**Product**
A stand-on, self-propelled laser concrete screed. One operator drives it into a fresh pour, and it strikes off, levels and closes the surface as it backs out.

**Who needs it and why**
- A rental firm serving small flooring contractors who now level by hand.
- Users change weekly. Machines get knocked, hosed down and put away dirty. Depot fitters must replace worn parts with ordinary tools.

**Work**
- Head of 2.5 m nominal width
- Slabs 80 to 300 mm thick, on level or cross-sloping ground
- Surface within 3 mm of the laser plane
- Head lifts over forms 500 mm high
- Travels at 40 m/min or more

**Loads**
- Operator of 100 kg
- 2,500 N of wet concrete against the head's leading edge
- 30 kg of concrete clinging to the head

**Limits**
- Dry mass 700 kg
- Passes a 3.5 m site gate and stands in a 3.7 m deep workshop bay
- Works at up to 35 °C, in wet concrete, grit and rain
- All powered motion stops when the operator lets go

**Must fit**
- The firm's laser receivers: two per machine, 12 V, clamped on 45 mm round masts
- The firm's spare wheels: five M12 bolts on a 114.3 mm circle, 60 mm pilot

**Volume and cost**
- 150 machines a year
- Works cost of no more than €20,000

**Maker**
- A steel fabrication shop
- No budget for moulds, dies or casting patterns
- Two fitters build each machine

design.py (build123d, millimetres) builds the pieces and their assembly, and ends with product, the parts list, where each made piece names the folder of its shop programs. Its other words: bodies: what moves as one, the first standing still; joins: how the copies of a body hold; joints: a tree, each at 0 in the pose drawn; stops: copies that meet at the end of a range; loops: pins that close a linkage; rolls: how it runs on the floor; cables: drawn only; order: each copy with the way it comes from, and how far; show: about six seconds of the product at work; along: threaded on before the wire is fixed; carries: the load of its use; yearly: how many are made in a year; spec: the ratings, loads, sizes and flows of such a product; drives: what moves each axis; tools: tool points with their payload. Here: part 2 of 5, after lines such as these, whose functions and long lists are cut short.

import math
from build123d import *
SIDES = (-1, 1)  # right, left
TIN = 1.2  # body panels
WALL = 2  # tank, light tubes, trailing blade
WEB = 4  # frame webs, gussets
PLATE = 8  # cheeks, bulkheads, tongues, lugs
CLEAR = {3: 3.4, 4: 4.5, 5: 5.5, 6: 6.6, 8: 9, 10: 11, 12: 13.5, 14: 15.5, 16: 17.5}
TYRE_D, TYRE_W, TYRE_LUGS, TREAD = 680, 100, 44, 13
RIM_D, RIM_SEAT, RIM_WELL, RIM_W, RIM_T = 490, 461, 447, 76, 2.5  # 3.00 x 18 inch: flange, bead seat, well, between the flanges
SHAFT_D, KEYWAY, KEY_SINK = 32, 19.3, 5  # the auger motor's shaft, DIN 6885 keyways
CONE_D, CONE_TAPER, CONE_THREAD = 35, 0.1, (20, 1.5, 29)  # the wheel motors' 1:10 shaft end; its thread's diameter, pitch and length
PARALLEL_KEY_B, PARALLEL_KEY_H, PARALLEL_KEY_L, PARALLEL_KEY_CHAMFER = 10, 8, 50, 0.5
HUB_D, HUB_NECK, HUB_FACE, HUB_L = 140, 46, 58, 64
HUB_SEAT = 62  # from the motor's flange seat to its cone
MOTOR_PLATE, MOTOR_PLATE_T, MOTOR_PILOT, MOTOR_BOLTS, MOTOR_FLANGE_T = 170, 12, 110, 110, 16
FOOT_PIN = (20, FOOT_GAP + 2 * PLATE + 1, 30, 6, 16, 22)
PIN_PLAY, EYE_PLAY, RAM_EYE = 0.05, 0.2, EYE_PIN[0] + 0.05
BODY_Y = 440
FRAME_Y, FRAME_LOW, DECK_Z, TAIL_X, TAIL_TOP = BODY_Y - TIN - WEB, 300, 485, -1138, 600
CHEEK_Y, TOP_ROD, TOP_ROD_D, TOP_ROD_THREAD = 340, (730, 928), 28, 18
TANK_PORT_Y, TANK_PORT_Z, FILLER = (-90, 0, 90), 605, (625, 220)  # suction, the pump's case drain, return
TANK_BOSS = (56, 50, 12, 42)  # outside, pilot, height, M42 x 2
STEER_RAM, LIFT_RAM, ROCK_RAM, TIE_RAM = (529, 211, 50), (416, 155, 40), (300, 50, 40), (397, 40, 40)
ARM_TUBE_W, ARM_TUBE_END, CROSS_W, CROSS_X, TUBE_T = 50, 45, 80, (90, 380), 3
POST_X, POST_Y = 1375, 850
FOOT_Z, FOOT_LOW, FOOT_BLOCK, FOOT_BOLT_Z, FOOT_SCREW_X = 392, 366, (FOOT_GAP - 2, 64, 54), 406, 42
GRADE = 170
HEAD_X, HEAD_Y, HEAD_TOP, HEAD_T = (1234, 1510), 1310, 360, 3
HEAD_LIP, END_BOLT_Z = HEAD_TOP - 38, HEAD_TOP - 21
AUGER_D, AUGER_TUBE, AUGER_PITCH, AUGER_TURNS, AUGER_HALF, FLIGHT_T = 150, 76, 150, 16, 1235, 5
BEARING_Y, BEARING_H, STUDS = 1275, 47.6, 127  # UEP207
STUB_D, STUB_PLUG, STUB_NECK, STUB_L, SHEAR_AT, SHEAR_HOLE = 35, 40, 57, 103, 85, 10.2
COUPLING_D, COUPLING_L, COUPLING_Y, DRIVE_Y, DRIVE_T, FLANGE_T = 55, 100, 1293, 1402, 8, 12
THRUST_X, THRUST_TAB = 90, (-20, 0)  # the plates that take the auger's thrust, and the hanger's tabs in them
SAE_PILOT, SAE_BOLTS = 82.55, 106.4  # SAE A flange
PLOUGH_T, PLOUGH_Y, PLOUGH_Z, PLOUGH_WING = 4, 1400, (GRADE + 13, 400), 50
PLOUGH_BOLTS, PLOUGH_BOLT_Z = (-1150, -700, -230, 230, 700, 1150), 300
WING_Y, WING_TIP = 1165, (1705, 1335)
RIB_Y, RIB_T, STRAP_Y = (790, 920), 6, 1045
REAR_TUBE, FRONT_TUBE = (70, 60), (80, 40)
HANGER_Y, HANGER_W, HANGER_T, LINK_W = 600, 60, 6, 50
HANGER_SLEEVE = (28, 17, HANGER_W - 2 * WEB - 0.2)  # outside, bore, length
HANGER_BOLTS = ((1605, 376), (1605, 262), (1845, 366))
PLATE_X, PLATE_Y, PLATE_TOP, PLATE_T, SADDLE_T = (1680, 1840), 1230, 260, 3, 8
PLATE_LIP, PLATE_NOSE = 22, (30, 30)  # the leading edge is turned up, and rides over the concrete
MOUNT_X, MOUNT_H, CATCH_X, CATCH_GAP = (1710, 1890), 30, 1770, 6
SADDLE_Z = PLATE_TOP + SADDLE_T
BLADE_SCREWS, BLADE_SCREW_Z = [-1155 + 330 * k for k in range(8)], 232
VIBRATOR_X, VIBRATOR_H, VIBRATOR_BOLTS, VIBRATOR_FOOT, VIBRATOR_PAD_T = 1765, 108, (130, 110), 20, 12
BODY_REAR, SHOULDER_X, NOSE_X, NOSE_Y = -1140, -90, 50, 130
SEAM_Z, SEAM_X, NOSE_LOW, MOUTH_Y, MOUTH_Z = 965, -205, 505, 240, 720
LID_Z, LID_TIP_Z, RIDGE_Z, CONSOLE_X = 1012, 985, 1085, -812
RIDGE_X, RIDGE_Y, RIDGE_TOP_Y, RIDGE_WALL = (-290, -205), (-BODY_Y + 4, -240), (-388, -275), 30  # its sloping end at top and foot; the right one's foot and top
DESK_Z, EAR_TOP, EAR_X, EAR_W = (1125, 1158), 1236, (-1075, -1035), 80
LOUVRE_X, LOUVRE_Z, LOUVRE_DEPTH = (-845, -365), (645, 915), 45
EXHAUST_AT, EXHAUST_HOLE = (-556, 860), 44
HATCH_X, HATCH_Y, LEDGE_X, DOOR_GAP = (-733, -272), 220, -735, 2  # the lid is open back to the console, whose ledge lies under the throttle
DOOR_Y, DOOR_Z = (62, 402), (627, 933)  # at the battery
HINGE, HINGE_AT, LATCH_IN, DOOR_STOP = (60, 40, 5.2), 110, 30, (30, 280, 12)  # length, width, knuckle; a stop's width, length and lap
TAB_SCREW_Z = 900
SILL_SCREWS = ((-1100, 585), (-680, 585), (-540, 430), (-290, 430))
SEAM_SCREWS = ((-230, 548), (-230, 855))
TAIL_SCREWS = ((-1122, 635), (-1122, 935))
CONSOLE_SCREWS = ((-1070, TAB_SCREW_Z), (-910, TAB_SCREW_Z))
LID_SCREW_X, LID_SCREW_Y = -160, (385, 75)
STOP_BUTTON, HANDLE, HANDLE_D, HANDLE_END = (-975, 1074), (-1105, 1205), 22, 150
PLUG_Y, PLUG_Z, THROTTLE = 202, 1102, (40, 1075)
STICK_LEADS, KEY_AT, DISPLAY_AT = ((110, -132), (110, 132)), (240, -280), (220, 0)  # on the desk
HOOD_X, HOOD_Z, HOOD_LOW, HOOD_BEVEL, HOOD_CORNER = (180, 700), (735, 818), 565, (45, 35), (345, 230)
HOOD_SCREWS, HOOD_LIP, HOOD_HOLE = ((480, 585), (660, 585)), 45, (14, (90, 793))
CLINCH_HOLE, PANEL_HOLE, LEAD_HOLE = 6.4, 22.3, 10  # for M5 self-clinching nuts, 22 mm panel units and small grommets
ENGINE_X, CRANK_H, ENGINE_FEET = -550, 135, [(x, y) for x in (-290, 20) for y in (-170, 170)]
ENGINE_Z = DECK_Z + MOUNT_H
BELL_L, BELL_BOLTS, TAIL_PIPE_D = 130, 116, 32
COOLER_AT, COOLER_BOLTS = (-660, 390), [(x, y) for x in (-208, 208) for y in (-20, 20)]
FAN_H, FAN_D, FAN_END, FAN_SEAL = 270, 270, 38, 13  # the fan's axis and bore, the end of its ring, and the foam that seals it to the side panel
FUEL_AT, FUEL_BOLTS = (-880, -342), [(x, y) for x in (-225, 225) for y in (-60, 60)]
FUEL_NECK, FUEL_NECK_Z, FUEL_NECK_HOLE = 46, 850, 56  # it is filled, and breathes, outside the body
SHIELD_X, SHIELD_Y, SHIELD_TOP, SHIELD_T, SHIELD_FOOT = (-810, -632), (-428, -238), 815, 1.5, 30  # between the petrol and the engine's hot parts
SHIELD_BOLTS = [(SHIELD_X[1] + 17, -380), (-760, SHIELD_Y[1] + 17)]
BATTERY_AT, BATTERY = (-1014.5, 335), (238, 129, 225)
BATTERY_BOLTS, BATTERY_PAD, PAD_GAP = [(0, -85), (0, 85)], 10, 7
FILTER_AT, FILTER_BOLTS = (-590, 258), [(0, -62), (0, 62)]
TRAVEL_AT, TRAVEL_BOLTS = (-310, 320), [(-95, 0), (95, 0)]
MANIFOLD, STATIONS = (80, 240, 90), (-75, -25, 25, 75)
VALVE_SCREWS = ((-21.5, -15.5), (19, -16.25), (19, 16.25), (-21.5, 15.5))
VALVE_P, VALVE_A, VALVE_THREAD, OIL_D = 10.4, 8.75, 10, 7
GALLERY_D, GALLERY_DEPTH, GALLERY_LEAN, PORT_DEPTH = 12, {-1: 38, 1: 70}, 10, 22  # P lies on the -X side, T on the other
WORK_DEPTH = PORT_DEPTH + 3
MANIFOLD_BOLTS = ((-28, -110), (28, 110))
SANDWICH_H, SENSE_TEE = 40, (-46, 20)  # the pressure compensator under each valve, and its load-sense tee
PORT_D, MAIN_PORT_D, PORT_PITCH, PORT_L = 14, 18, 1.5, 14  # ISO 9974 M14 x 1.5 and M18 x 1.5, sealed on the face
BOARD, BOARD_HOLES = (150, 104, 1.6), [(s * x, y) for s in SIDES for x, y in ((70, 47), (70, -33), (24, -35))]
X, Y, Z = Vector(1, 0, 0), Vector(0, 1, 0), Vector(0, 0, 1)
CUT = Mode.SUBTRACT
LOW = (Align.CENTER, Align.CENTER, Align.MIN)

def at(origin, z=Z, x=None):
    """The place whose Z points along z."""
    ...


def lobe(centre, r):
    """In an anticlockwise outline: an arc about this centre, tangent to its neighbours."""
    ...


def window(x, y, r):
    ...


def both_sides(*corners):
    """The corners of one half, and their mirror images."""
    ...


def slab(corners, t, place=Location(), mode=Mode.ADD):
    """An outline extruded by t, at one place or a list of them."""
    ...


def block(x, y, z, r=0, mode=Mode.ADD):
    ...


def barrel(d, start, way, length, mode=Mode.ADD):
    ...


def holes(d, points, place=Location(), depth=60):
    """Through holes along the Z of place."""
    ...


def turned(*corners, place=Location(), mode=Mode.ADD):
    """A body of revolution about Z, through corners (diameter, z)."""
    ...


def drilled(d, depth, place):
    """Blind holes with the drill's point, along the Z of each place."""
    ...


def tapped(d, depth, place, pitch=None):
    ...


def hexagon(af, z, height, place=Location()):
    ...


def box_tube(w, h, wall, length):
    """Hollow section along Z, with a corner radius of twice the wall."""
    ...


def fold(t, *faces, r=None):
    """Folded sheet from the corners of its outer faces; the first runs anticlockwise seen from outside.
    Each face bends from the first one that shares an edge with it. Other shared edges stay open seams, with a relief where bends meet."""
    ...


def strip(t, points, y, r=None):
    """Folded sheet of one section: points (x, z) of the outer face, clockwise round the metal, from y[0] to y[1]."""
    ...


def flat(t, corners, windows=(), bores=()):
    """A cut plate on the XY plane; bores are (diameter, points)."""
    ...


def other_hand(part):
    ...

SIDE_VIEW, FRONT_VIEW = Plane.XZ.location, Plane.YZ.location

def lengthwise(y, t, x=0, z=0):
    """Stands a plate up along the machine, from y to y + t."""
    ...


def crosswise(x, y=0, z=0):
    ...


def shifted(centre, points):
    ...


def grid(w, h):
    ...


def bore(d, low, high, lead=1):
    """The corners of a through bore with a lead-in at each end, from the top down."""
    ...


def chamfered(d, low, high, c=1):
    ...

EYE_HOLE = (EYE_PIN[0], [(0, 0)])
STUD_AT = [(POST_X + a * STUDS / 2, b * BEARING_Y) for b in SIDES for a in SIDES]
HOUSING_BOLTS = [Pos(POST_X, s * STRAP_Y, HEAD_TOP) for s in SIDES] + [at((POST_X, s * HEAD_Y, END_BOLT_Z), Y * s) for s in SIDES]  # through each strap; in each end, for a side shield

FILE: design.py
def make_auger_housing():
    (a, b), y, top, lip = HEAD_X, HEAD_Y - HEAD_T, HEAD_TOP, HEAD_LIP
    with BuildPart() as housing:
        fold(HEAD_T, [(a, -y, top), (b, -y, top), (b, y, top), (a, y, top)],
             [(a, -y, top), (a, y, top), (a, y, lip), (a, HEAD_Y - 60, 260), (a, 60 - HEAD_Y, 260), (a, -y, lip)],
             [(b, -y, top), (b, y, top), (b, y, lip), (b, WING_Y + 10, lip - 5), (b, WING_Y + 10, GRADE + 20), (b, -WING_Y - 10, GRADE + 20), (b, -WING_Y - 10, lip - 5), (b, -y, lip)])
        holes(CLEAR[14], STUD_AT, Pos(0, 0, top), 6)
        holes(CLEAR[10], [(v, PLOUGH_BOLT_Z) for v in PLOUGH_BOLTS], crosswise(a), 6)
        for place in HOUSING_BOLTS[:2]:
            holes(CLEAR[10], [(0, 0)], place, 6)
    return housing.part


def make_housing_end():  # welded to the top and both walls: it takes the auger's bearing load and torque into the walls
    a, b = HEAD_X
    return flat(HEAD_T, [(a, HEAD_LIP), (b, HEAD_LIP), (b, HEAD_TOP, 2 * HEAD_T), (a, HEAD_TOP, 2 * HEAD_T)], bores=[(CLEAR[10], [(POST_X, END_BOLT_Z)])])


def make_plough():
    (low, top), y, w = PLOUGH_Z, PLOUGH_Y, PLOUGH_WING
    with BuildPart() as plough:
        fold(PLOUGH_T, [(0, -y, low), (0, y, low), (0, y, top), (0, -y, top)], *[[(0, s * y, low), (-w, s * (y + w), low), (-w, s * (y + w), top), (0, s * y, top)] for s in SIDES], r=4 * PLOUGH_T)
        r = CLEAR[10] / 2
        slab(window((-r, r), (-18, 18), r), PLOUGH_T, [crosswise(-PLOUGH_T, v, PLOUGH_BOLT_Z) for v in PLOUGH_BOLTS], CUT)  # slots set its height above grade
    return plough.part


def make_plough_gusset():
    return flat(WEB, [(0, 0), (100, 0), (100, 6), (6, 78), (0, 78)])


WING_WAY = (Vector(*WING_TIP) - Vector(HEAD_X[1], WING_Y)).normalized()
WING_L = round((Vector(*WING_TIP) - Vector(HEAD_X[1], WING_Y)).length)


def make_wing():
    return flat(WEB, [(0, GRADE + 20), (WING_L, GRADE + 2, 5), (WING_L, HEAD_TOP - 2 * WEB), (0, HEAD_TOP - 2 * WEB)])


def make_wing_gusset():
    x, y = WING_WAY.X * WING_L, WING_WAY.Y * WING_L
    return flat(WEB, [(0, -75), (x + 3, y - 4), (x - 1, y + 1), (0, 3)])


def make_head_rib():
    return flat(RIB_T, [(HEAD_X[0] + 2, 0), (HEAD_X[1] - 6, 0), (HEAD_X[1] - 6, 40, 12), (HEAD_X[0] + 2, 40)])


def make_head_strap():
    return flat(RIB_T, window((HEAD_X[0] + 10, HEAD_X[1] - 10), (-18, 18), 4), bores=[(CLEAR[10], [(POST_X, 0)])])


def make_rear_head_tube():
    return box_tube(*REAR_TUBE, WALL, 2 * RIB_Y[0])


def make_front_head_tube():
    return box_tube(*FRONT_TUBE, WALL, 2 * RIB_Y[0])


def ear_between_ribs(s):
    a, b = sorted(s * (y - POST_Y) for y in (RIB_Y[0] + RIB_T, RIB_Y[1]))
    return [(a, HEAD_TOP - FOOT_Z), (b, HEAD_TOP - FOOT_Z), (b, 28, 16), (a, 28, 16)]


def make_foot_ear():
    return flat(PLATE, ear_between_ribs(-1), bores=[EYE_HOLE])


def make_slotted_ear():  # lets the left foot draw outward on a cross slope
    r = (FOOT_PIN[0] + 0.4) / 2
    return flat(PLATE, ear_between_ribs(1), [window((-r - 2, r + 26), (-r, r), r)])


def make_auger_tube():
    with BuildPart() as tube:
        Cylinder(AUGER_TUBE / 2, 2 * AUGER_HALF)
        Cylinder(AUGER_TUBE / 2 - TUBE_T, 2 * AUGER_HALF, mode=CUT)
    return tube.part


FLIGHT_TURNS, FLIGHT_W = 2, (AUGER_D - AUGER_TUBE) / 2 - 1
FLIGHT_R = (AUGER_TUBE + FLIGHT_W) / 2 + 0.2


def make_flight():  # bought, right-handed; its section tapers to the hard-faced edge
    with BuildPart() as flight:
        with BuildLine():
            path = Helix(AUGER_PITCH, FLIGHT_TURNS * AUGER_PITCH, FLIGHT_R)
        with BuildSketch(Plane.XZ.shift_origin((FLIGHT_R, 0, 0))):
            Rectangle(FLIGHT_W, FLIGHT_T)
        sweep(path=path, is_frenet=True)
    return flight.part


STUB_PLUG_D, STUB_CENTRE = AUGER_TUBE - 2 * TUBE_T - 0.4, (10, 5)  # the finished auger is straightened between its centre holes
STUB_SKIN = [(STUB_PLUG_D - 2, -STUB_PLUG), (STUB_PLUG_D, 1 - STUB_PLUG), (STUB_PLUG_D, 0), (AUGER_TUBE, 0), (AUGER_TUBE, 6), (STUB_D + 8, 6), (STUB_D + 8, 14.6), (STUB_D - 0.02, 14.6),
             (STUB_D - 0.02, STUB_NECK - 1), (STUB_D - 2, STUB_NECK), (SHAFT_D - 0.1, STUB_NECK), (SHAFT_D - 0.1, STUB_L - 1), (SHAFT_D - 2.1, STUB_L)]


def make_auger_stub():
    with BuildPart() as stub:
        turned((0, -STUB_PLUG), *STUB_SKIN, (0, STUB_L))
        holes(SHEAR_HOLE, [(0, SHEAR_AT)], SIDE_VIEW)
        drilled(*STUB_CENTRE, at((0, 0, STUB_L), -Z))
    return stub.part


COUPLING_BOLT = AUGER_HALF + SHEAR_AT - COUPLING_Y


def make_auger_coupling():  # bought; its two gear meshes take 1 mm of offset, and its long hub closes the left bearing against the stub's shoulder
    with BuildPart() as coupling:
        turned(*chamfered(COUPLING_D, 0, COUPLING_L), *bore(SHAFT_D, 0, COUPLING_L))
        turned((COUPLING_D - 1, 39), *chamfered(80, 39, COUPLING_L - 4, 2), (COUPLING_D - 1, COUPLING_L - 4))  # the sleeve
        block((0, KEYWAY), (-PARALLEL_KEY_B / 2, PARALLEL_KEY_B / 2), (0, COUPLING_L), mode=CUT)
        holes(SHEAR_HOLE, [(0, COUPLING_BOLT)], SIDE_VIEW)
    return coupling.part


def make_motor_hanger():
    (a, b), tip = THRUST_TAB, THRUST_X + RIB_T + 4
    return flat(DRIVE_T, both_sides((tip, a), (tip, b), (85, b, 2), (85, DRIVE_Y - FLANGE_T - BEARING_Y)), bores=[(CLEAR[14], [(s * STUDS / 2, 0) for s in SIDES])])


def make_thrust_plate():  # the hanger's tab slides up and down in its slot as the auger is set
    a, b, end, top, low = BEARING_Y + THRUST_TAB[0] - 0.3, BEARING_Y + THRUST_TAB[1] + 0.3, HEAD_Y - HEAD_T, HEAD_TOP - HEAD_T, 268
    return flat(RIB_T, [(STRAP_Y - 25, top), (STRAP_Y - 25, top - 12), (a - 40, low, 30), (a, low, 3), (a, 325, 3), (b, 325, 3), (b, low, 3), (end, low, 10), (end, top, 2 * HEAD_T)])


def make_motor_flange():
    return flat(FLANGE_T, both_sides((45, -58, 15), (85, -10, 15), (85, 66, 5)), bores=[(SAE_PILOT + 0.45, [(0, 0)]), (12, [(s * SAE_BOLTS / 2, 0) for s in SIDES])])


HANGER_POST = (120, 230, 420)  # depth, bottom, top


def make_hanger_post():
    with BuildPart() as post:
        add(box_tube(HANGER_POST[0], HANGER_W, WEB, HANGER_POST[2] - HANGER_POST[1]))
        holes(CLEAR[16], [(x - HEAD_X[1] - HANGER_POST[0] / 2, z - HANGER_POST[1]) for x, z in HANGER_BOLTS[:2]], SIDE_VIEW)
    return post.part


def make_hanger_sleeve():  # keeps a hanger bolt from crushing its tube
    with BuildPart() as sleeve:
        Cylinder(HANGER_SLEEVE[0] / 2, HANGER_SLEEVE[2])
        holes(HANGER_SLEEVE[1], [(0, 0)])
    return sleeve.part


def make_post_tie():  # ties a hanger post's top to the front tube
    return flat(WEB, [c[:2] for c in window((HEAD_X[1] - 60, HEAD_X[1]), (-22, 22), 0)])


def make_hanger_plate():
    return flat(HANGER_T, [(1580, 240, 8), (1635, 240, 15), (1660, 290, 40), (1715, 334, 80), (1870, 343, 20), (1870, 387, 20), (1628, 420, 30), (1580, 420, 8)], bores=[(CLEAR[16], HANGER_BOLTS)])


LINK_Z, SADDLE_X = (SADDLE_Z + MOUNT_H + SADDLE_T, 388), (MOUNT_X[0] - 22, MOUNT_X[1] + 22)


def make_hanger_link():
    with BuildPart() as link:
        add(box_tube(LINK_W, HANGER_W, WEB, LINK_Z[1] - LINK_Z[0]))
        holes(CLEAR[16], [(0, HANGER_BOLTS[2][1] - LINK_Z[0])], SIDE_VIEW)
    return link.part


def make_hanger_foot():
    return flat(SADDLE_T, window(SADDLE_X, (-36, 36), 10), bores=[(CLEAR[8], [(x, 0) for x in MOUNT_X]), (18, [(CATCH_X, 0)])])


SOLE = [(PLATE_X[1], GRADE), (PLATE_X[0] + PLATE_NOSE[0], GRADE), (PLATE_X[0], GRADE + PLATE_NOSE[1])]
PLATE_COVER_Z = PLATE_TOP - PLATE_T - WALL


def make_vibrating_plate():
    a, b = PLATE_X
    with BuildPart() as plate:
        strip(PLATE_T, [(b - PLATE_LIP, PLATE_TOP), (b, PLATE_TOP), *SOLE, (a, PLATE_TOP), (a + PLATE_LIP, PLATE_TOP)], (-PLATE_Y, PLATE_Y))
        holes(CLINCH_HOLE, [(y, BLADE_SCREW_Z) for y in BLADE_SCREWS], crosswise(b), 5)
    return plate.part


def make_plate_cover():  # welded under the lips, it closes the section and keeps the concrete out; the holes lie under the saddles
    return flat(WALL, [c[:2] for c in window((PLATE_X[0] + 10, PLATE_X[1] - 10), (-PLATE_Y, PLATE_Y), 0)], bores=[(13, [(x, s * HANGER_Y) for x in (MOUNT_X[0], CATCH_X) for s in SIDES])])


def make_plate_end():
    return flat(PLATE_T, [(*p, 2 * PLATE_T) for p in [*SOLE[::-1], *[(x, PLATE_TOP - PLATE_T) for x in PLATE_X[::-1]]]])


def make_saddle():
    return flat(SADDLE_T, window(SADDLE_X, (-30, 30), 10), bores=[(8, [(x, 0) for x in MOUNT_X]), (10, [(CATCH_X, 0)])])


def make_vibrator_pad():
    return flat(VIBRATOR_PAD_T, window((-85, 85), (-80, 80), 8), bores=[(10, grid(*VIBRATOR_BOLTS))])


def make_trailing_blade():
    with BuildPart() as blade:
        strip(WALL, [(PLATE_X[1] + 80, GRADE), (PLATE_X[1], GRADE), (PLATE_X[1], PLATE_TOP - 1)], (-PLATE_Y - 10, PLATE_Y + 10), r=40)
        holes(CLEAR[5] + 1, [(y, BLADE_SCREW_Z) for y in BLADE_SCREWS], crosswise(PLATE_X[1]), 5)
    return blade.part


# ---------------------------------------------------------------- bodywork

NOSE_PLAN = [(SEAM_X, -BODY_Y), (SHOULDER_X, -BODY_Y), (NOSE_X, -NOSE_Y), (NOSE_X, NOSE_Y), (SHOULDER_X, BODY_Y), (SEAM_X, BODY_Y)]


def nose_x(y):
    return NOSE_X + (SHOULDER_X - NOSE_X) * max(abs(y) - NOSE_Y, 0) / (BODY_Y - NOSE_Y)


def on_nose(y, z):
    """A place on the nose's skin, with Z pointing out."""
    way = Vector(BODY_Y - NOSE_Y, math.copysign(NOSE_X - SHOULDER_X, y), 0) if abs(y) > NOSE_Y else X
    return at((nose_x(y), y, z), way, Z.cross(way))


def on_side(x, z, s):
    return at((x, s * BODY_Y, z), Y * s, X * -s)


LID_SCREWS = [on_side(LID_SCREW_X, TAB_SCREW_Z, s) for s in SIDES] + [on_nose(s * y, TAB_SCREW_Z) for y in LID_SCREW_Y for s in SIDES]


def make_side_panel():
    return flat(TIN, [(BODY_REAR + 3, 570), (-637, 570, 8), (-630, 478, 30), (-558, 405, 20), (-236, 405, 4), (-236, NOSE_LOW - 8), (SEAM_X - 1, NOSE_LOW - 8), (SEAM_X - 1, SEAM_Z), (BODY_REAR + 3, SEAM_Z)],
                [window((LOUVRE_X[0] - 5, LOUVRE_X[1] + 10), (LOUVRE_Z[0] - 35, LOUVRE_Z[1] - 10), 15)], [(CLEAR[5] + 1, SILL_SCREWS + SEAM_SCREWS + TAIL_SCREWS + CONSOLE_SCREWS)])


def louvre_panel(columns, rows, pipes=()):
    (a, b), (c, d), y, root = LOUVRE_X, LOUVRE_Z, -LOUVRE_DEPTH, -0.8 * TIN
    face = [(a, y, c), (b, y, c), (b, y, d), (a, y, d)]
    base = [(a - 25, root, c - 55), (b + 32, root, c - 55), (b + 32, root, d + 12), (a - 25, root, d + 12)]
    with BuildPart() as louvre:
        fold(TIN, face, *[[face[k - 1], face[k], base[k], base[k - 1]] for k in range(4)])
        slab(window((0, 80), (-5.5, 5.5), 5.5), TIN, [lengthwise(y, TIN, a + 26 + 89 * i, d - down) for i in columns for down in rows], CUT)
        for pipe in pipes:
            holes(EXHAUST_HOLE, [pipe], lengthwise(y, TIN), 5)
        slope = Vector(32, root - y, 0).normalized()
        bevel = at((b, y, c), slope.cross(Z), slope)
        slab(window((-3, 3), (0, 80), 3), 3 * TIN, [bevel * Pos(16 + 13 * i, 6 + 88 * j, -2 * TIN) for i in range(3) for j in range(3)], CUT)
    return louvre.part


def make_right_louvre():  # the tail pipe ends in its round hole
    return louvre_panel(range(1, 5), range(22, 89, 22), [EXHAUST_AT])


def make_left_louvre():  # 0.07 m2 of slots, for the oil cooler
    return other_hand(louvre_panel(range(5), range(15, 256, 16)))


FAN_AT = (COOLER_AT[0], DECK_Z + FAN_H)


def make_fan_baffle():  # closes the left louvre from inside, so that the fan draws only outside air
    return flat(TIN, window((LOUVRE_X[0] - 15, LOUVRE_X[1] + 20), (TAIL_TOP + 2, LOUVRE_Z[1] + 2), 8), bores=[(FAN_D, [FAN_AT])])


def make_nose_panel():
    def wall(a, b, low):
        return [(*a, low), (*b, low), (*b, SEAM_Z), (*a, SEAM_Z)]

    def chamfer(s):
        mouth = (nose_x(MOUTH_Y), s * MOUTH_Y)
        return [(NOSE_X, s * NOSE_Y, MOUTH_Z), (NOSE_X, s * NOSE_Y, SEAM_Z), (SHOULDER_X, s * BODY_Y, SEAM_Z), (SHOULDER_X, s * BODY_Y, NOSE_LOW - 8),
                (nose_x(MOUTH_Y + 15), s * (MOUTH_Y + 15), NOSE_LOW + 20), (*mouth, NOSE_LOW + 38), (*mouth, MOUTH_Z)]

    with BuildPart() as nose:
        fold(TIN, wall(*NOSE_PLAN[2:4], MOUTH_Z), chamfer(-1), chamfer(1), wall(*NOSE_PLAN[:2], NOSE_LOW - 8), wall(*NOSE_PLAN[4:], NOSE_LOW - 8), r=3 * TIN)
        for place in LID_SCREWS:
            holes(CLEAR[5] + 1, [(0, 0)], place, 5)
    return nose.part


def make_seam_strip():
    return flat(TIN, window((SEAM_X - 42, SEAM_X + 22), (NOSE_LOW + 10, SEAM_Z - 70), 4), bores=[(CLINCH_HOLE, SEAM_SCREWS)])


DOOR_MID, DOOR_LATCH = sum(DOOR_Z) / 2, (DOOR_Y[0] + LATCH_IN, DOOR_Z[1] - LATCH_IN)


def breathers(ys):
    """The engine breathes through these slots."""
    slab(window((-5, 5), (0, 118), 5), TIN, [crosswise(BODY_REAR, y, low) for y in ys for low in (650, 792)], CUT)


def make_rear_panel():
    y, z = BODY_Y - TIN, (TAIL_TOP + 2, SEAM_Z)
    with BuildPart() as panel:
        fold(TIN, [(BODY_REAR, y, z[0]), (BODY_REAR, -y, z[0]), (BODY_REAR, -y, z[1]), (BODY_REAR, y, z[1])],
             *[[(BODY_REAR, s * y, z[0]), (BODY_REAR + 34, s * y, z[0]), (BODY_REAR + 34, s * y, z[1]), (BODY_REAR, s * y, z[1])] for s in SIDES])
        holes(CLINCH_HOLE, TAIL_SCREWS, SIDE_VIEW, BODY_Y)
        holes(FUEL_NECK_HOLE, [(FUEL_AT[1], FUEL_NECK_Z)], crosswise(BODY_REAR), 5)
        slab(window(*[(a - DOOR_GAP, b + DOOR_GAP) for a, b in (DOOR_Y, DOOR_Z)], 10 + DOOR_GAP), TIN, crosswise(BODY_REAR), CUT)
        breathers(range(-240, 21, 20))
    return panel.part


def make_battery_door():
    with BuildPart() as door:
        slab(window(DOOR_Y, DOOR_Z, 10), TIN, crosswise(BODY_REAR))
        holes(PANEL_HOLE, [DOOR_LATCH], crosswise(BODY_REAR), 5)
        breathers(range(120, 241, 20))
    return door.part


def make_door_stop():  # a door shuts on it, and its latch turns behind it
    w, length, lap = DOOR_STOP
    return flat(TIN, window((-lap, w - lap), (-length / 2, length / 2), 4))


def make_lid():
    rear, low = CONSOLE_X + 2, SEAM_Z + 1
    rim = [(rear, -BODY_Y, LID_Z), (SHOULDER_X, -BODY_Y, LID_Z), (NOSE_X, -NOSE_Y, LID_TIP_Z), (NOSE_X, NOSE_Y, LID_TIP_Z), (SHOULDER_X, BODY_Y, LID_Z), (rear, BODY_Y, LID_Z)]
    with BuildPart() as lid:
        fold(TIN, [rim[0], rim[1], rim[4], rim[5]], rim[1:5], *[[a, b, (*b[:2], low), (*a[:2], low)] for a, b in zip(rim, rim[1:])])
        block((rear - 20, HATCH_X[1] + DOOR_GAP), (-HATCH_Y - DOOR_GAP, HATCH_Y + DOOR_GAP), (low, LID_Z), 10 + DOOR_GAP, CUT)
    return lid.part


HATCH_LATCH = (HATCH_X[0] + 60, HATCH_Y - LATCH_IN)


def make_hatch():  # over the dipstick, the plugs and the filters
    return flat(TIN, window(HATCH_X, (-HATCH_Y, HATCH_Y), 10), bores=[(PANEL_HOLE, [HATCH_LATCH])])


RIDGE = [(RIDGE_Y[0], 0.1), (RIDGE_Y[0], RIDGE_WALL), *[(y, RIDGE_Z - LID_Z) for y in RIDGE_TOP_Y], (RIDGE_Y[1], TIN / 2)]  # section, above the lid
RIDGE_SLOPE = Vector(RIDGE_X[0] - RIDGE_X[1], 0, RIDGE_Z - LID_Z).normalized()
RIDGE_END = at((RIDGE_X[1], 0, LID_Z), Y.cross(RIDGE_SLOPE), Y)


def make_right_ridge():
    back = [(CONSOLE_X + 2, y, LID_Z + h) for y, h in RIDGE]
    tip = [(RIDGE_END * Pos(y, h / RIDGE_SLOPE.Z)).position for y, h in RIDGE]
    with BuildPart() as ridge:
        fold(TIN, *[[back[k], tip[k], tip[k + 1], back[k + 1]] for k in (2, 1, 0, 3)], r=1.5 * TIN)
    return ridge.part


def make_ridge_end():
    return flat(TIN, [(RIDGE_Y[1], 0.1), *[(y, h / RIDGE_SLOPE.Z, 3) for y, h in RIDGE[3:0:-1]], (RIDGE_Y[0], 0.1)])


def make_left_ridge():
    return other_hand(make_right_ridge())


def make_tab():  # hangs inside a panel from lid or console
    return flat(TIN, window((-18, 18), (-14, SEAM_Z + 14 - TAB_SCREW_Z), 4), bores=[(CLINCH_HOLE, [(0, 0)])])


DESK_WAY = Vector(CONSOLE_X - BODY_REAR, 0, DESK_Z[1] - DESK_Z[0]).normalized()
DESK = at((BODY_REAR, 0, DESK_Z[0]), DESK_WAY.cross(Y), DESK_WAY)
DISPLAY_SCREWS = grid(80, 150)
THROTTLE_SCREWS = [(-24, 0), (24, 0)]


def desk_z(x):
    return DESK_Z[0] + (x - BODY_REAR) * DESK_WAY.Z / DESK_WAY.X


def make_desk():
    with BuildPart() as desk:
        across = lambda x, z, y=BODY_Y - TIN: [(x, -y, z), (x, y, z)]
        rear, front, foot, ledge = across(BODY_REAR, DESK_Z[0]), across(CONSOLE_X, DESK_Z[1]), across(CONSOLE_X, LID_Z + 3), across(CONSOLE_X, LID_Z, HATCH_Y)
        fold(TIN, [rear[0], *front, rear[1]], [*rear, *across(BODY_REAR, SEAM_Z + 1)[::-1]],
             [front[0], foot[0], (CONSOLE_X, -HATCH_Y, LID_Z + 3), *ledge, (CONSOLE_X, HATCH_Y, LID_Z + 3), foot[1], front[1]], [*ledge, *across(LEDGE_X, LID_Z, HATCH_Y)[::-1]])
        holes(PANEL_HOLE, [KEY_AT, DISPLAY_AT], DESK, 5)
        holes(LEAD_HOLE, STICK_LEADS, DESK, 5)
        holes(CLINCH_HOLE, shifted(DISPLAY_AT, DISPLAY_SCREWS), DESK, 5)
        holes(CLINCH_HOLE, shifted(THROTTLE, THROTTLE_SCREWS), crosswise(CONSOLE_X), 5)
        holes(10, [THROTTLE], crosswise(CONSOLE_X), 5)
        holes(PANEL_HOLE, [(s * PLUG_Y, PLUG_Z) for s in SIDES], crosswise(CONSOLE_X), 5)
    return desk.part


EAR_SECTION = [(EAR_X[1], desk_z(EAR_X[1])), (EAR_X[0], EAR_TOP, 2 * TIN), (BODY_REAR, EAR_TOP, 2 * TIN)]


def make_console_cheek():
    return flat(TIN, [(BODY_REAR, SEAM_Z + 1), (CONSOLE_X, SEAM_Z + 1), (CONSOLE_X, DESK_Z[1], 2 * TIN), *EAR_SECTION], bores=[(PANEL_HOLE, [STOP_BUTTON])])


def make_ear_cap():
    with BuildPart() as cap:
        strip(TIN, [(BODY_REAR, DESK_Z[0] + 0.6), (BODY_REAR, EAR_TOP), (EAR_X[0], EAR_TOP), (EAR_X[1], desk_z(EAR_X[1]) + 0.7)], (0, EAR_W - 2 * TIN))
    return cap.part


def make_ear_wall():
    return flat(TIN, [(BODY_REAR, DESK_Z[0]), *EAR_SECTION], bores=[(HANDLE_D + 0.4, [HANDLE])])


def make_handle():
    with BuildPart() as handle:
        Cylinder(HANDLE_D / 2, BODY_Y - TIN - HANDLE_END, align=LOW)
        holes(HANDLE_D - 2 * WALL, [(0, 0)], depth=BODY_Y)
    return handle.part


def hood_z(x):
    return HOOD_Z[0] + (HOOD_Z[1] - HOOD_Z[0]) * (x - HOOD_X[0]) / (HOOD_X[1] - HOOD_X[0])


HOOD_TOP = Vector(HOOD_Z[0] - HOOD_Z[1], 0, HOOD_X[1] - HOOD_X[0]).normalized()


def on_hood(x, y, drop=0):
    return x, y, hood_z(x) - drop


def hood_corner(y, drop=0):
    """A point of the hood's top over its cut rear corner."""
    return on_hood(HOOD_X[0] + (HOOD_CORNER[0] - HOOD_X[0]) * (abs(y) - HOOD_CORNER[1]) / (CHEEK_Y - HOOD_CORNER[1]), y, drop)


def make_hood():
    front, half, top, drop = HOOD_X[1], HOOD_CORNER[1], CHEEK_Y - HOOD_BEVEL[0], HOOD_BEVEL[1]
    eave = lambda s: [on_hood(front, s * CHEEK_Y, drop), hood_corner(s * CHEEK_Y, drop)]
    with BuildPart() as hood:
        fold(TIN, [hood_corner(-half), hood_corner(-top), on_hood(front, -top), on_hood(front, top), hood_corner(top), hood_corner(half)],
             *[[hood_corner(s * top), on_hood(front, s * top), *eave(s)] for s in SIDES],
             *[[*eave(s), *[(*p[:2], HOOD_LOW) for p in eave(s)[::-1]]] for s in SIDES],
             [on_hood(front, -top), on_hood(front, top), on_hood(front, top, HOOD_LIP), on_hood(front, -top, HOOD_LIP)])
        holes(HOOD_HOLE[0], [HOOD_HOLE[1]], crosswise(front), 5)
        holes(CLINCH_HOLE, HOOD_SCREWS, SIDE_VIEW, CHEEK_Y)
        holes(TANK_BOSS[3] + 8, [(0, 0)], at(on_hood(*FILLER), HOOD_TOP), 8)
    return hood.part


def make_hood_end():
    x, half, top, edge, under = HOOD_X[0], HOOD_CORNER[1], CHEEK_Y - HOOD_BEVEL[0], CHEEK_Y - 0.6, TIN + 0.1
    foot = lambda y: (*hood_corner(y)[:2], HOOD_LOW)
    with BuildPart() as end:
        fold(TIN, [hood_corner(-half, under), hood_corner(half, under), foot(half), (x, 150, HOOD_LOW), (x, 130, 655), (x, -130, 655), (x, -150, HOOD_LOW), foot(-half)],
             *[[hood_corner(s * half, under), hood_corner(s * top, under + 0.5), hood_corner(s * edge, HOOD_BEVEL[1] + under), foot(s * edge), foot(s * half)] for s in SIDES])
    return end.part


STRAP, STRAP_W = (BATTERY[1] / 2 + WALL + 2, BATTERY[2] + PAD_GAP + WALL, 29), 40  # half width, height, foot


def make_battery_strap():
    w, h, foot = STRAP
    with BuildPart() as strap:
        strip(WALL, [(-w - foot, WALL), (-w, WALL), (-w, h), (w, h), (w, WALL), (w + foot, WALL)], (-STRAP_W / 2, STRAP_W / 2))
        holes(CLEAR[8], [(y, x) for x, y in BATTERY_BOLTS], depth=5)
    return strap.part


def make_heat_shield():
    (a, b), (c, d), low, top, nick = SHIELD_X, SHIELD_Y, DECK_Z + SHIELD_T, SHIELD_TOP, 10
    front, side, corner = [(b, c, low), (b, d - nick, low)], [(b - nick, d, low), (a, d, low)], (b, d, low + nick)
    with BuildPart() as shield:
        fold(SHIELD_T, [*front, corner, (b, d, top), (b, c, top)], [corner, *side, (a, d, top), (b, d, top)], [(b, c, top), (b, d, top), (a, d, top), (a, c, top)],
             [*front, *[(x + SHIELD_FOOT, y, z) for x, y, z in front[::-1]]], [*side, *[(x, y + SHIELD_FOOT, z) for x, y, z in side[::-1]]])
        holes(CLEAR[8], SHIELD_BOLTS, Pos(0, 0, DECK_Z), 5)
    return shield.part


def make_battery_stop():  # at the battery's front and sides; the tail plate stops its rear
    return flat(WEB, both_sides((50, 0), (50, 25, 5)))


# ---------------------------------------------------------------- valves and control

# Hose ports, as place and inward direction: A and B of each station; P and T at each end
GALLERIES = {s: Vector(s * depth * math.tan(math.radians(GALLERY_LEAN)), 0, -depth) for s, depth in GALLERY_DEPTH.items()}  # from the middle of the valve face
WORK_PORTS = [(Vector(s * MANIFOLD[0] / 2, y, MANIFOLD[2] - PORT_DEPTH), X * -s) for y in STATIONS for s in SIDES]
MAIN_PORTS = [(GALLERIES[s] + Vector(0, e * MANIFOLD[1] / 2, MANIFOLD[2]), Y * -e) for e in SIDES for s in SIDES]
WORK_HOLES = [(s * VALVE_A, y) for y in STATIONS for s in SIDES]
# ISO 4401-03, seen from above with the closer screws and A to the left: T lies at +Y and P at -Y. They lean apart to their galleries.
FEEDS = [(Vector(0, y + s * VALVE_P, MANIFOLD[2]), GALLERIES[s].normalized(), GALLERY_DEPTH[s]) for y in STATIONS for s in SIDES]
VALVE_HOLES = [(u, y + v) for y in STATIONS for u, v in VALVE_SCREWS]


def make_manifold():
    w, length, h = MANIFOLD
    with BuildPart() as manifold:
        Box(w, length, h, align=LOW)
        holes(CLEAR[6], MANIFOLD_BOLTS, depth=h)
        holes(GALLERY_D, [(p.X, h + p.Z) for p in GALLERIES.values()], SIDE_VIEW, length)
        drilled(OIL_D, WORK_DEPTH, [at((*p, h), -Z) for p in WORK_HOLES])
        for mouth, way, depth in FEEDS:
            drilled(OIL_D, depth, at(mouth, way))
        tapped(MAIN_PORT_D, PORT_L, [at(*port) for port in MAIN_PORTS], PORT_PITCH)
        tapped(PORT_D, PORT_L, [at(*port) for port in WORK_PORTS], PORT_PITCH)
        drilled(OIL_D, w / 2 - VALVE_A, [at(*port) for port in WORK_PORTS])
        tapped(5, VALVE_THREAD, [at((*p, h), -Z) for p in VALVE_HOLES])
    return manifold.part


def make_driver_board():
    return flat(BOARD[2], [c[:2] for c in window((-BOARD[0] / 2, BOARD[0] / 2), (-BOARD[1] / 2, BOARD[1] / 2), 0)], bores=[(3.2, BOARD_HOLES)])


# ---------------------------------------------------------------- bought units

def make_rim():
    w, t = RIM_W / 2, RIM_T
    half = [(RIM_WELL, 16), (RIM_SEAT, 22), (RIM_SEAT, w), (RIM_D, w), (RIM_D, w + t), (RIM_SEAT - 2 * t, w + t, t), (RIM_SEAT - 2 * t, 24), (RIM_WELL - 2 * t, 18)]
    with BuildPart() as rim:
        turned(*half, *[(d, -z, *r) for d, z, *r in half[::-1]])
    return rim.part


def make_tyre():  # its beads are tight on the rim's seats, between the flanges
    r, w, bead = TYRE_D / 2, TYRE_W / 2, RIM_W / 2
    with BuildPart() as tyre:
        turned((RIM_SEAT - 1, -bead), (RIM_D + 1, -bead), (RIM_D + 50, -w, 20), (TYRE_D, -w, 16), (TYRE_D, w, 16), (RIM_D + 50, w, 20), (RIM_D + 1, bead), (RIM_SEAT - 1, bead))
        add([Solid.make_box(30, 20, w, Plane((r - TREAD, -10, 6 if k % 2 else -6 - w))).rotate(Axis.Z, 180 * k / TYRE_LUGS) for k in range(2 * TYRE_LUGS)], mode=CUT)
    return tyre.part


def nipple(start, way, d=16, length=22):
    barrel(d, start, way, length)
    hexagon(d + 3, 3, 8, at(start, way))


def make_wheel_motor():  # z = 0 is the flange's seat
    with BuildPart() as case:
        block((-70, 70), (-70, 70), (0, MOTOR_FLANGE_T), 14)
        turned((0, -160), (96, -160), (104, -156), (104, -115), (98, -115), (98, -65), (104, -65), (104, -12), (MOTOR_PILOT, -12), (MOTOR_PILOT, 0), (90, 0), (90, 54), (80, 60), (0, 60))
        turned((0, -60), (40.1, -60), (40.1, -2), (72, -2), (72, 44), (40.1, 44), (40.1, 60), (0, 60), mode=CUT)
        holes(CLEAR[12], grid(MOTOR_BOLTS, MOTOR_BOLTS))
        for s in SIDES:
            nipple((0, s * 18, -160), -Z)
        hexagon(13, -168, 8, Pos(32, 0, 0))  # the brake's release screw, reached through the axle's floor
    return case.part


KEY_AT_HUB, KEY_AT_AUGER = 31, -35


def key_seat(z):
    """The round-ended pocket in a motor's shaft along Z, about z."""
    b, length = PARALLEL_KEY_B / 2, PARALLEL_KEY_L / 2
    slab(window((-b, b), (z - length, z + length), b), PARALLEL_KEY_H, crosswise(SHAFT_D / 2 - KEY_SINK), CUT)


CONE_END = HUB_SEAT + HUB_L - 3

def make_wheel_shaft():  # with its bearings' inner parts
    cone, (d, _, length) = lambda z: (CONE_D - CONE_TAPER * (z - HUB_SEAT), z), CONE_THREAD
    with BuildPart() as shaft:
        turned((0, -58), (40, -58), (40, -1.9), (71.9, -1.9), (71.9, 43.9), (40, 43.9), (40, HUB_SEAT - 3), cone(HUB_SEAT - 3), cone(CONE_END),
               (d, CONE_END), (d, CONE_END + length - 1), (d - 2, CONE_END + length), (0, CONE_END + length))
        key_seat(HUB_SEAT + KEY_AT_HUB)
    return shaft.part


def make_parallel_key_key():
    with BuildPart() as key:
        with BuildSketch():
            SlotOverall(PARALLEL_KEY_L, PARALLEL_KEY_B)
        extrude(amount=PARALLEL_KEY_H)
        chamfer(key.faces().sort_by(Axis.Z)[0].edges() + key.faces().sort_by(Axis.Z)[-1].edges(), PARALLEL_KEY_CHAMFER)
    return key.part


RAM_BLOCK = 30  # height of the load-holding valve on the tie cylinder


def ram_ports(size):
    """Along the barrel, and the height of their nipples' roots."""
    return (46, size[1] + 74), size[2] / 2 + 10 + RAM_BLOCK * (size == TIE_RAM)


def ram_barrel(size):
    """Rear eye about Z at the origin, rod along +X, ports toward +Z."""
    (_, stroke, d), (ports, root) = size, ram_ports(size)
    front = stroke + 139
    with BuildPart() as ram:
        turned((0, 24), (d + 6, 24), (d + 10, 26), (d + 10, front - 2), (d + 6, front), (0, front), place=FRONT_VIEW)
        barrel(40, (0, 0, -12.5), Z, 25)
        block((0, 25), (-16, 16), (-12.5, 12.5))
        if size == TIE_RAM:
            block((ports[0] - 14, ports[1] + 14), (-16, 16), (0, root), 3)
        for x in ports:
            barrel(21, (x, 0, 0), Z, root + 2)
            nipple((x, 0, root), Z, 13, 16)
        barrel(d, (42, 0, 0), X, stroke + 32, CUT)
        barrel(25.1, (42, 0, 0), X, front, CUT)
        holes(RAM_EYE, [(0, 0)])
    return ram.part


def ram_rod(size):
    with BuildPart() as rod:
        barrel(size[2] - 0.1, (42, 0, 0), X, 32)
        barrel(25, (42, 0, 0), X, size[0] - 64)
        barrel(40, (size[0], 0, -12.5), Z, 25)
        block((size[0] - 24, size[0]), (-16, 16), (-12.5, 12.5))
        holes(RAM_EYE, [(size[0], 0)])
    return rod.part


def flanged_bush(d, outside, length, flange):
    wall = (outside - d) / 2
    with BuildPart() as bush:
        turned((d, wall - length), (outside - 0.6, wall - length), (outside, wall - length + 1), (outside, 0), (flange, 0), (flange, wall), (d, wall))
    return bush.part


def make_lock_valve():
    with BuildPart() as valve:
        block((-30, 30), (-28, 28), (0, 44), 5)
        turned((0, 44), (30, 44), (30, 66), (24, 72), (0, 72))
        holes(CLEAR[6], [(-22, 0), (22, 0)])
        for x in (-13, 13):
            for s in SIDES:
                nipple((x, s * 28, 28), Y * s, 13, 16)
    return valve.part


POST_VALVE = (38, 26)  # its length, and the height of its outlet


def make_post_valve():  # on the lower port, which carries the head; z = 0 is the port's face
    length, top = POST_VALVE
    with BuildPart() as valve:
        block((-28, 28), (-17, top), (0, length), 4)
        barrel(PORT_D, (0, 0, -STUD_END), Z, STUD_END)
        hexagon(17, length, 7)  # the banjo bolt
        for s in SIDES:
            nipple((s * 19, 14, length), Z, 13, 16)
        nipple((0, top, length / 2), Y, 13, 16)
        barrel(OIL_D, (0, 0, -STUD_END), Z, 30, CUT)
    return valve.part


CRANK = Pos(0, 0, CRANK_H) * FRONT_VIEW  # the engine's shaft end, from the engine's origin


def make_engine():  # the origin is under the mounting face
    with BuildPart() as engine:
        slab(both_sides((120, 8), (135, 150, 40), (70, 265, 30)), 280, crosswise(-280))
        for s in SIDES:
            block((-310, 40), sorted((s * 100, s * 192)), (0, 8), 12)
            bank = Pos(-140 + s * 15, 0, CRANK_H) * Rot(-45 * s, 0, 0)
            slab(window((-52, 52), (-48, 48), 15), 150, bank * Pos(0, 0, 90))
            slab(window((-68, 68), (-62, 62), 20), 5, [bank * Pos(0, 0, z) for z in range(150, 215, 14)])  # cooling fins
            slab(window((-58, 58), (-52, 52), 22), 42, bank * Pos(0, 0, 222))
        barrel(72, (-250, 160, 85), X, 150)  # starter
        barrel(70, (-90, -120, 75), -Y, 75)  # oil filter
        holes(CLEAR[10], ENGINE_FEET, depth=9)
        turned((0, -230), (70, -230), (70, -30), (35.1, -30), (35.1, 0), (0, 0), place=CRANK, mode=CUT)
        tapped(10, 22, [at((0, y, CRANK_H + z), -X) for y, z in grid(BELL_BOLTS, BELL_BOLTS)])
    return engine.part


def make_engine_cowl():  # fan housing and air cleaner
    with BuildPart() as cowl:
        turned((0, -385), (190, -385), (200, -365), (270, -360), (280, -280), (0, -280), place=Pos(0, 0, CRANK_H + 20) * FRONT_VIEW)
        block((-350, -280), (-70, 70), (250, 390), 15)
        slab(window((-110, 110), (365, 440), 25), 290, crosswise(-350))
        barrel(70, (-205, 0, 440), Z, 8)
    return cowl.part


def make_silencer():
    with BuildPart() as silencer:
        barrel(115, (75, -170, 325), Y, 340)
        for s in SIDES:
            barrel(30, (0, s * 60, 235), X, 90)
            barrel(30, (70, s * 60, 222), Z, 80)
        root, elbow = Vector(75, -140, 340), Vector(EXHAUST_AT[0] - ENGINE_X, -280, EXHAUST_AT[1] - ENGINE_Z)
        barrel(TAIL_PIPE_D, root, elbow - root, (elbow - root).length)
        add(Solid.make_sphere(TAIL_PIPE_D / 2 + 2).moved(Pos(elbow)))
        barrel(TAIL_PIPE_D, elbow, -Y, BODY_Y + LOUVRE_DEPTH + 4 + elbow.Y)
        barrel(TAIL_PIPE_D - 4, elbow - Y * 30, -Y, BODY_Y, CUT)
    return silencer.part


def keyed(d, z, length, w, mode=Mode.ADD, play=0):
    barrel(d + play, (0, 0, z), Z, length, mode)
    block((0, d / 2 + w / 2 + play), (-w / 2 - play / 2, w / 2 + play / 2), (z, z + length), mode=mode)


def make_crankshaft():  # 1 1/8 inch keyed end
    with BuildPart() as shaft:
        turned((0, -229.9), (69.9, -229.9), (69.9, -30.1), (35, -30.1), (35, 20), (0, 20))
        keyed(28.575, 20, 55, 6.35)
    return shaft.part


def make_jaw_coupling():
    with BuildPart() as coupling:
        turned((0, 20), (56, 20), (56, 60), (65, 60), (65, 96), (50, 96), (50, BELL_L - 8), (0, BELL_L - 8))
        keyed(28.575, 20, 56, 6.35, CUT, 0.02)
        keyed(19.05, BELL_L - 42, 34, 4.76, CUT, 0.02)
    return coupling.part


def make_bell_housing():
    with BuildPart() as bell:
        block((-72, 72), (-72, 72), (0, 12), 14)
        turned((0, 12), (126, 12), (104, BELL_L - 18), (132, BELL_L - 18), (132, BELL_L), (0, BELL_L))
        turned((0, 0), (112, 0), (SAE_PILOT + 0.05, BELL_L - 18), (SAE_PILOT + 0.05, BELL_L), (0, BELL_L), mode=CUT)
        holes(CLEAR[10], grid(BELL_BOLTS, BELL_BOLTS), depth=13)
        holes(10, [(s * SAE_BOLTS / 2, 0) for s in SIDES], Pos(0, 0, BELL_L), 18)
    return bell.part


def sae_flange(d, t):
    slab([(0, -62, 50), (90, 0, 16), (0, 62, 50), (-90, 0, 16)], t)
    barrel(SAE_PILOT, (0, 0, -6), Z, 6)
    holes(CLEAR[d], [(s * SAE_BOLTS / 2, 0) for s in SIDES])


def shaft_room():
    turned((0, -6), (35.1, -6), (35.1, 15), (55, 15), (55, 60), (0, 60), mode=CUT)


def motor_shaft(neck):
    turned((0, -neck), (35, -neck), (35, 15.1), (54.9, 15.1), (54.9, 59.9), (0, 59.9))


PUMP_L = 175


def make_pump():
    with BuildPart() as pump:
        sae_flange(10, 14)
        block((-40, 40), (-52, 58), (14, 120), 22)
        block((-42, 42), (-56, 56), (120, PUMP_L), 12)
        block((-20, 20), (56, 86), (70, 165), 5)  # load-sense regulator and torque limiter
        for s in SIDES:
            nipple((s * 20, 71, 120), X * s, 10, 16)
        shaft_room()
        nipple((0, -28, PUMP_L), Z, 36)
        nipple((40, 20, 85), X, 18)  # case drain
        for s in SIDES:
            nipple((s * 22, 30, PUMP_L), Z, 18)
    return pump.part


def make_pump_shaft():
    with BuildPart() as shaft:
        motor_shaft(8)
        keyed(19.05, -41, 33, 4.76)
    return shaft.part


def make_auger_motor():
    with BuildPart() as motor:
        sae_flange(12, 16)
        block((-39, 39), (-44, 50), (16, 85), 18)
        turned((0, 85), (92, 85), (92, 146), (84, 150), (0, 150))
        shaft_room()
        for z in (35, 65):
            nipple((0, 50, z), Y, 16, 45)
    return motor.part


def make_auger_motor_shaft():
    with BuildPart() as shaft:
        motor_shaft(8)
        barrel(SHAFT_D - 0.02, (0, 0, -62), Z, 54)
        key_seat(KEY_AT_AUGER)
    return shaft.part


def make_pillow_block():  # 207 size, with its insert's outer ring; the shaft lies along Y
    with BuildPart() as housing:
        block((-83.5, 83.5), (-24, 24), (0, 18), 14)
        slab([(-50, 9), (50, 9), lobe((0, BEARING_H), 45.4)], 33, lengthwise(-16.5, 33))
        barrel(7, (0, 0, BEARING_H), (1, 0, 1.2), 52)  # grease nipple
        turned((0, -17), (62, -17), (62, -10), (46.2, -10), (46.2, -4.1), (54.1, -4.1), (54.1, 4.1), (46.2, 4.1), (46.2, 10), (62, 10), (62, 17), (0, 17), place=at((0, 0, BEARING_H), Y), mode=CUT)
        for s in SIDES:
            slab(window((s * STUDS / 2 - 10.5, s * STUDS / 2 + 10.5), (-8.5, 8.5), 8.5), 18, mode=CUT)
    return housing.part


def make_bearing_ring():  # its long end is the clamp collar
    with BuildPart() as ring:
        turned((STUB_D, -25.4), (46.1, -25.4), (46.1, -4), (54, -4), (54, 4), (46.1, 4), (46.1, 17.5), (STUB_D, 17.5))
    return ring.part


VIBRATOR_AXIS = Pos(0, 0, VIBRATOR_H) * FRONT_VIEW
VIBRATOR_HOLES = grid(*VIBRATOR_BOLTS)


def make_vibrator_housing():
    with BuildPart() as housing:
        block((-80, 80), (-74, 74), (0, VIBRATOR_FOOT), 14)
        block((-50, 50), (-40, 40), (VIBRATOR_FOOT, VIBRATOR_H))
        turned((0, -52), (104, -52), (112, -48), (112, 48), (104, 52), (0, 52), place=VIBRATOR_AXIS)
        turned((0, -52), (25.1, -52), (25.1, -28.1), (92, -28.1), (92, 28.1), (25.1, 28.1), (25.1, 52), (0, 52), place=VIBRATOR_AXIS, mode=CUT)
        holes(CLEAR[10], VIBRATOR_HOLES, depth=VIBRATOR_FOOT + 1)
    return housing.part


def make_vibrator_motor():
    with BuildPart() as motor:
        slab(window((-36, 36), (-42, 42), 22), 68, Pos(0, 0, 52))
        barrel(25.1, (0, 0, 52), Z, 40, CUT)
        for s in SIDES:
            nipple((s * 12, 40, 96), Y, 13, 24)
        nipple((0, 40, 70), Y, 13, 24)  # case drain
    return motor.part


def make_vibrator_cap():
    with BuildPart() as cap:
        turned((0, -98), (62, -98), (70, -94), (70, -52), (25.1, -52), (25.1, -70), (0, -70))
    return cap.part


def make_vibrator_rotor():  # 0.02 kg m of unbalance
    with BuildPart() as rotor:
        barrel(84, (0, 0, -28), Z, 56)
        block((-45, 45), (0, 45), (-28, 28), mode=CUT)
        barrel(25, (0, 0, -68), Z, 158)
    return rotor.part


def rubber_mount(size):
    d, thread, stud, depth = size
    with BuildPart() as mount:
        Cylinder(d / 2, MOUNT_H, align=LOW)
        barrel(thread, (0, 0, 0), -Z, stud)
        barrel(thread, (0, 0, MOUNT_H), -Z, depth, CUT)
    return mount.part


VALVE_PORTS = [(0, VALVE_P), (0, -VALVE_P), (VALVE_A, 0), (-VALVE_A, 0)]


def make_compensator():
    x, z = SENSE_TEE
    with BuildPart() as plate:
        block((-36, 36), (-23, 23), (0, SANDWICH_H), 3)
        hexagon(22, 0, 12, at((36, 0, z), X))  # its spool's cap
        block((x - 8, -35), (-11, 11), (z - 8, z + 8))
        holes(CLEAR[5], VALVE_SCREWS)
        holes(OIL_D, VALVE_PORTS)
        holes(10, [SENSE_TEE], SIDE_VIEW)
    return plate.part


def make_valve():
    with BuildPart() as valve:
        block((-36, 36), (-23, 23), (0, 50), 3)
        holes(CLEAR[5], VALVE_SCREWS)
        holes(9.5, VALVE_SCREWS, Pos(0, 0, 52), 10)
        holes(OIL_D, VALVE_PORTS, depth=18)
    return valve.part


def make_valve_coil():
    with BuildPart() as coil:
        turned((0, 36), (44, 36), (44, 86), (30, 88), (30, 102), (0, 102), place=Pos(0, 0, 26) * FRONT_VIEW)
        block((48, 74), (-12, 12), (40, 62), 3)  # plug
    return coil.part


STUD_END, PORT_HEX = 12, {PORT_D: 19, MAIN_PORT_D: 24}  # of the port fittings


def hose_adaptor(d):
    with BuildPart() as adaptor:
        barrel(d, (0, 0, -STUD_END), Z, STUD_END + 24)
        hexagon(PORT_HEX[d], 0, 7)
        holes(d - 7, [(0, 0)])
    return adaptor.part


def port_plug(d):
    with BuildPart() as plug:
        barrel(d, (0, 0, -STUD_END), Z, STUD_END)
        hexagon(PORT_HEX[d], 0, 6)
    return plug.part


TRAVEL_PORTS = [(x, y) for x in (-54, -18, 18, 54) for y in (-38, -6)]


def make_travel_valve():
    with BuildPart() as valve:
        block((-110, 110), (-25, 25), (0, 8), 8)
        block((-78, 78), (-55, 60), (0, 85), 5)
        barrel(44, (-105, 36, 107), X, 210)
        block((-36, 36), (14, 58), (85, 130))
        holes(CLEAR[8], TRAVEL_BOLTS, depth=9)
        turned((0, 0), (18, 0), (18, 10), (14, 10), (14, 22), (0, 22), place=[Pos(x, y, 85) for x, y in TRAVEL_PORTS])
        for x in (-30, 30):
            nipple((x, -55, 45), -Y, 18)
        nipple((78, -30, 60), X, 10, 16)  # load sense
        turned((0, 0), (12, 0), (12, 12), (28, 12), (28, 22, 3), (0, 22), place=at((-78, -25, 60), -X))  # tow valve
    return valve.part


FAN = at((0, 0, FAN_H), Y)


def make_cooler():  # the fan blows inward through the core
    with BuildPart() as cooler:
        block((-222, 222), (-32, 32), (0, 8), 5)
        block((-175, 175), (-51, 12), (8, 425))
        slab([c[:2] for c in window((-150, 150), (-51, -45), 0)], 22, [Pos(0, 0, z) for z in range(60, 400, 40)], CUT)
        turned((FAN_D, 12), (FAN_D + 24, 12), (FAN_D + 24, FAN_END), (FAN_D, FAN_END), place=FAN)
        barrel(90, (0, 12, FAN_H), Y, 26)
        slab([(30, -12), (128, -34), (128, 30), (30, 12)], 4, [FAN * Pos(0, 0, 12) * Rot(0, 0, 360 * k / 7) for k in range(7)])
        holes(CLEAR[8], COOLER_BOLTS, depth=9)
        for z in (220, 390):
            nipple((175, -10, z), X, 18)
    return cooler.part


def make_fan_seal():  # squeezed 25 %
    with BuildPart() as seal:
        turned((FAN_D, 0), (FAN_D + 24, 0), (FAN_D + 24, FAN_SEAL), (FAN_D, FAN_SEAL))
    return seal.part


FILTER_PORTS = (-26, 0, 26)  # two inlets and the outlet


def make_oil_filter():
    with BuildPart() as oil_filter:
        block((-22, 22), (-75, 75), (0, 8), 8)
        block((-40, 40), (-40, 40), (8, 60), 10)
        turned((0, 60), (94, 60), (94, 195, 15), (0, 195))
        holes(CLEAR[8], FILTER_BOLTS, depth=9)
        for y in FILTER_PORTS:
            nipple((40, y, 36), X, 18)
    return oil_filter.part


NECK_END, NECK_THREAD = Vector(BODY_REAR - 10 - FUEL_AT[0], 0, FUEL_NECK_Z - DECK_Z), 42
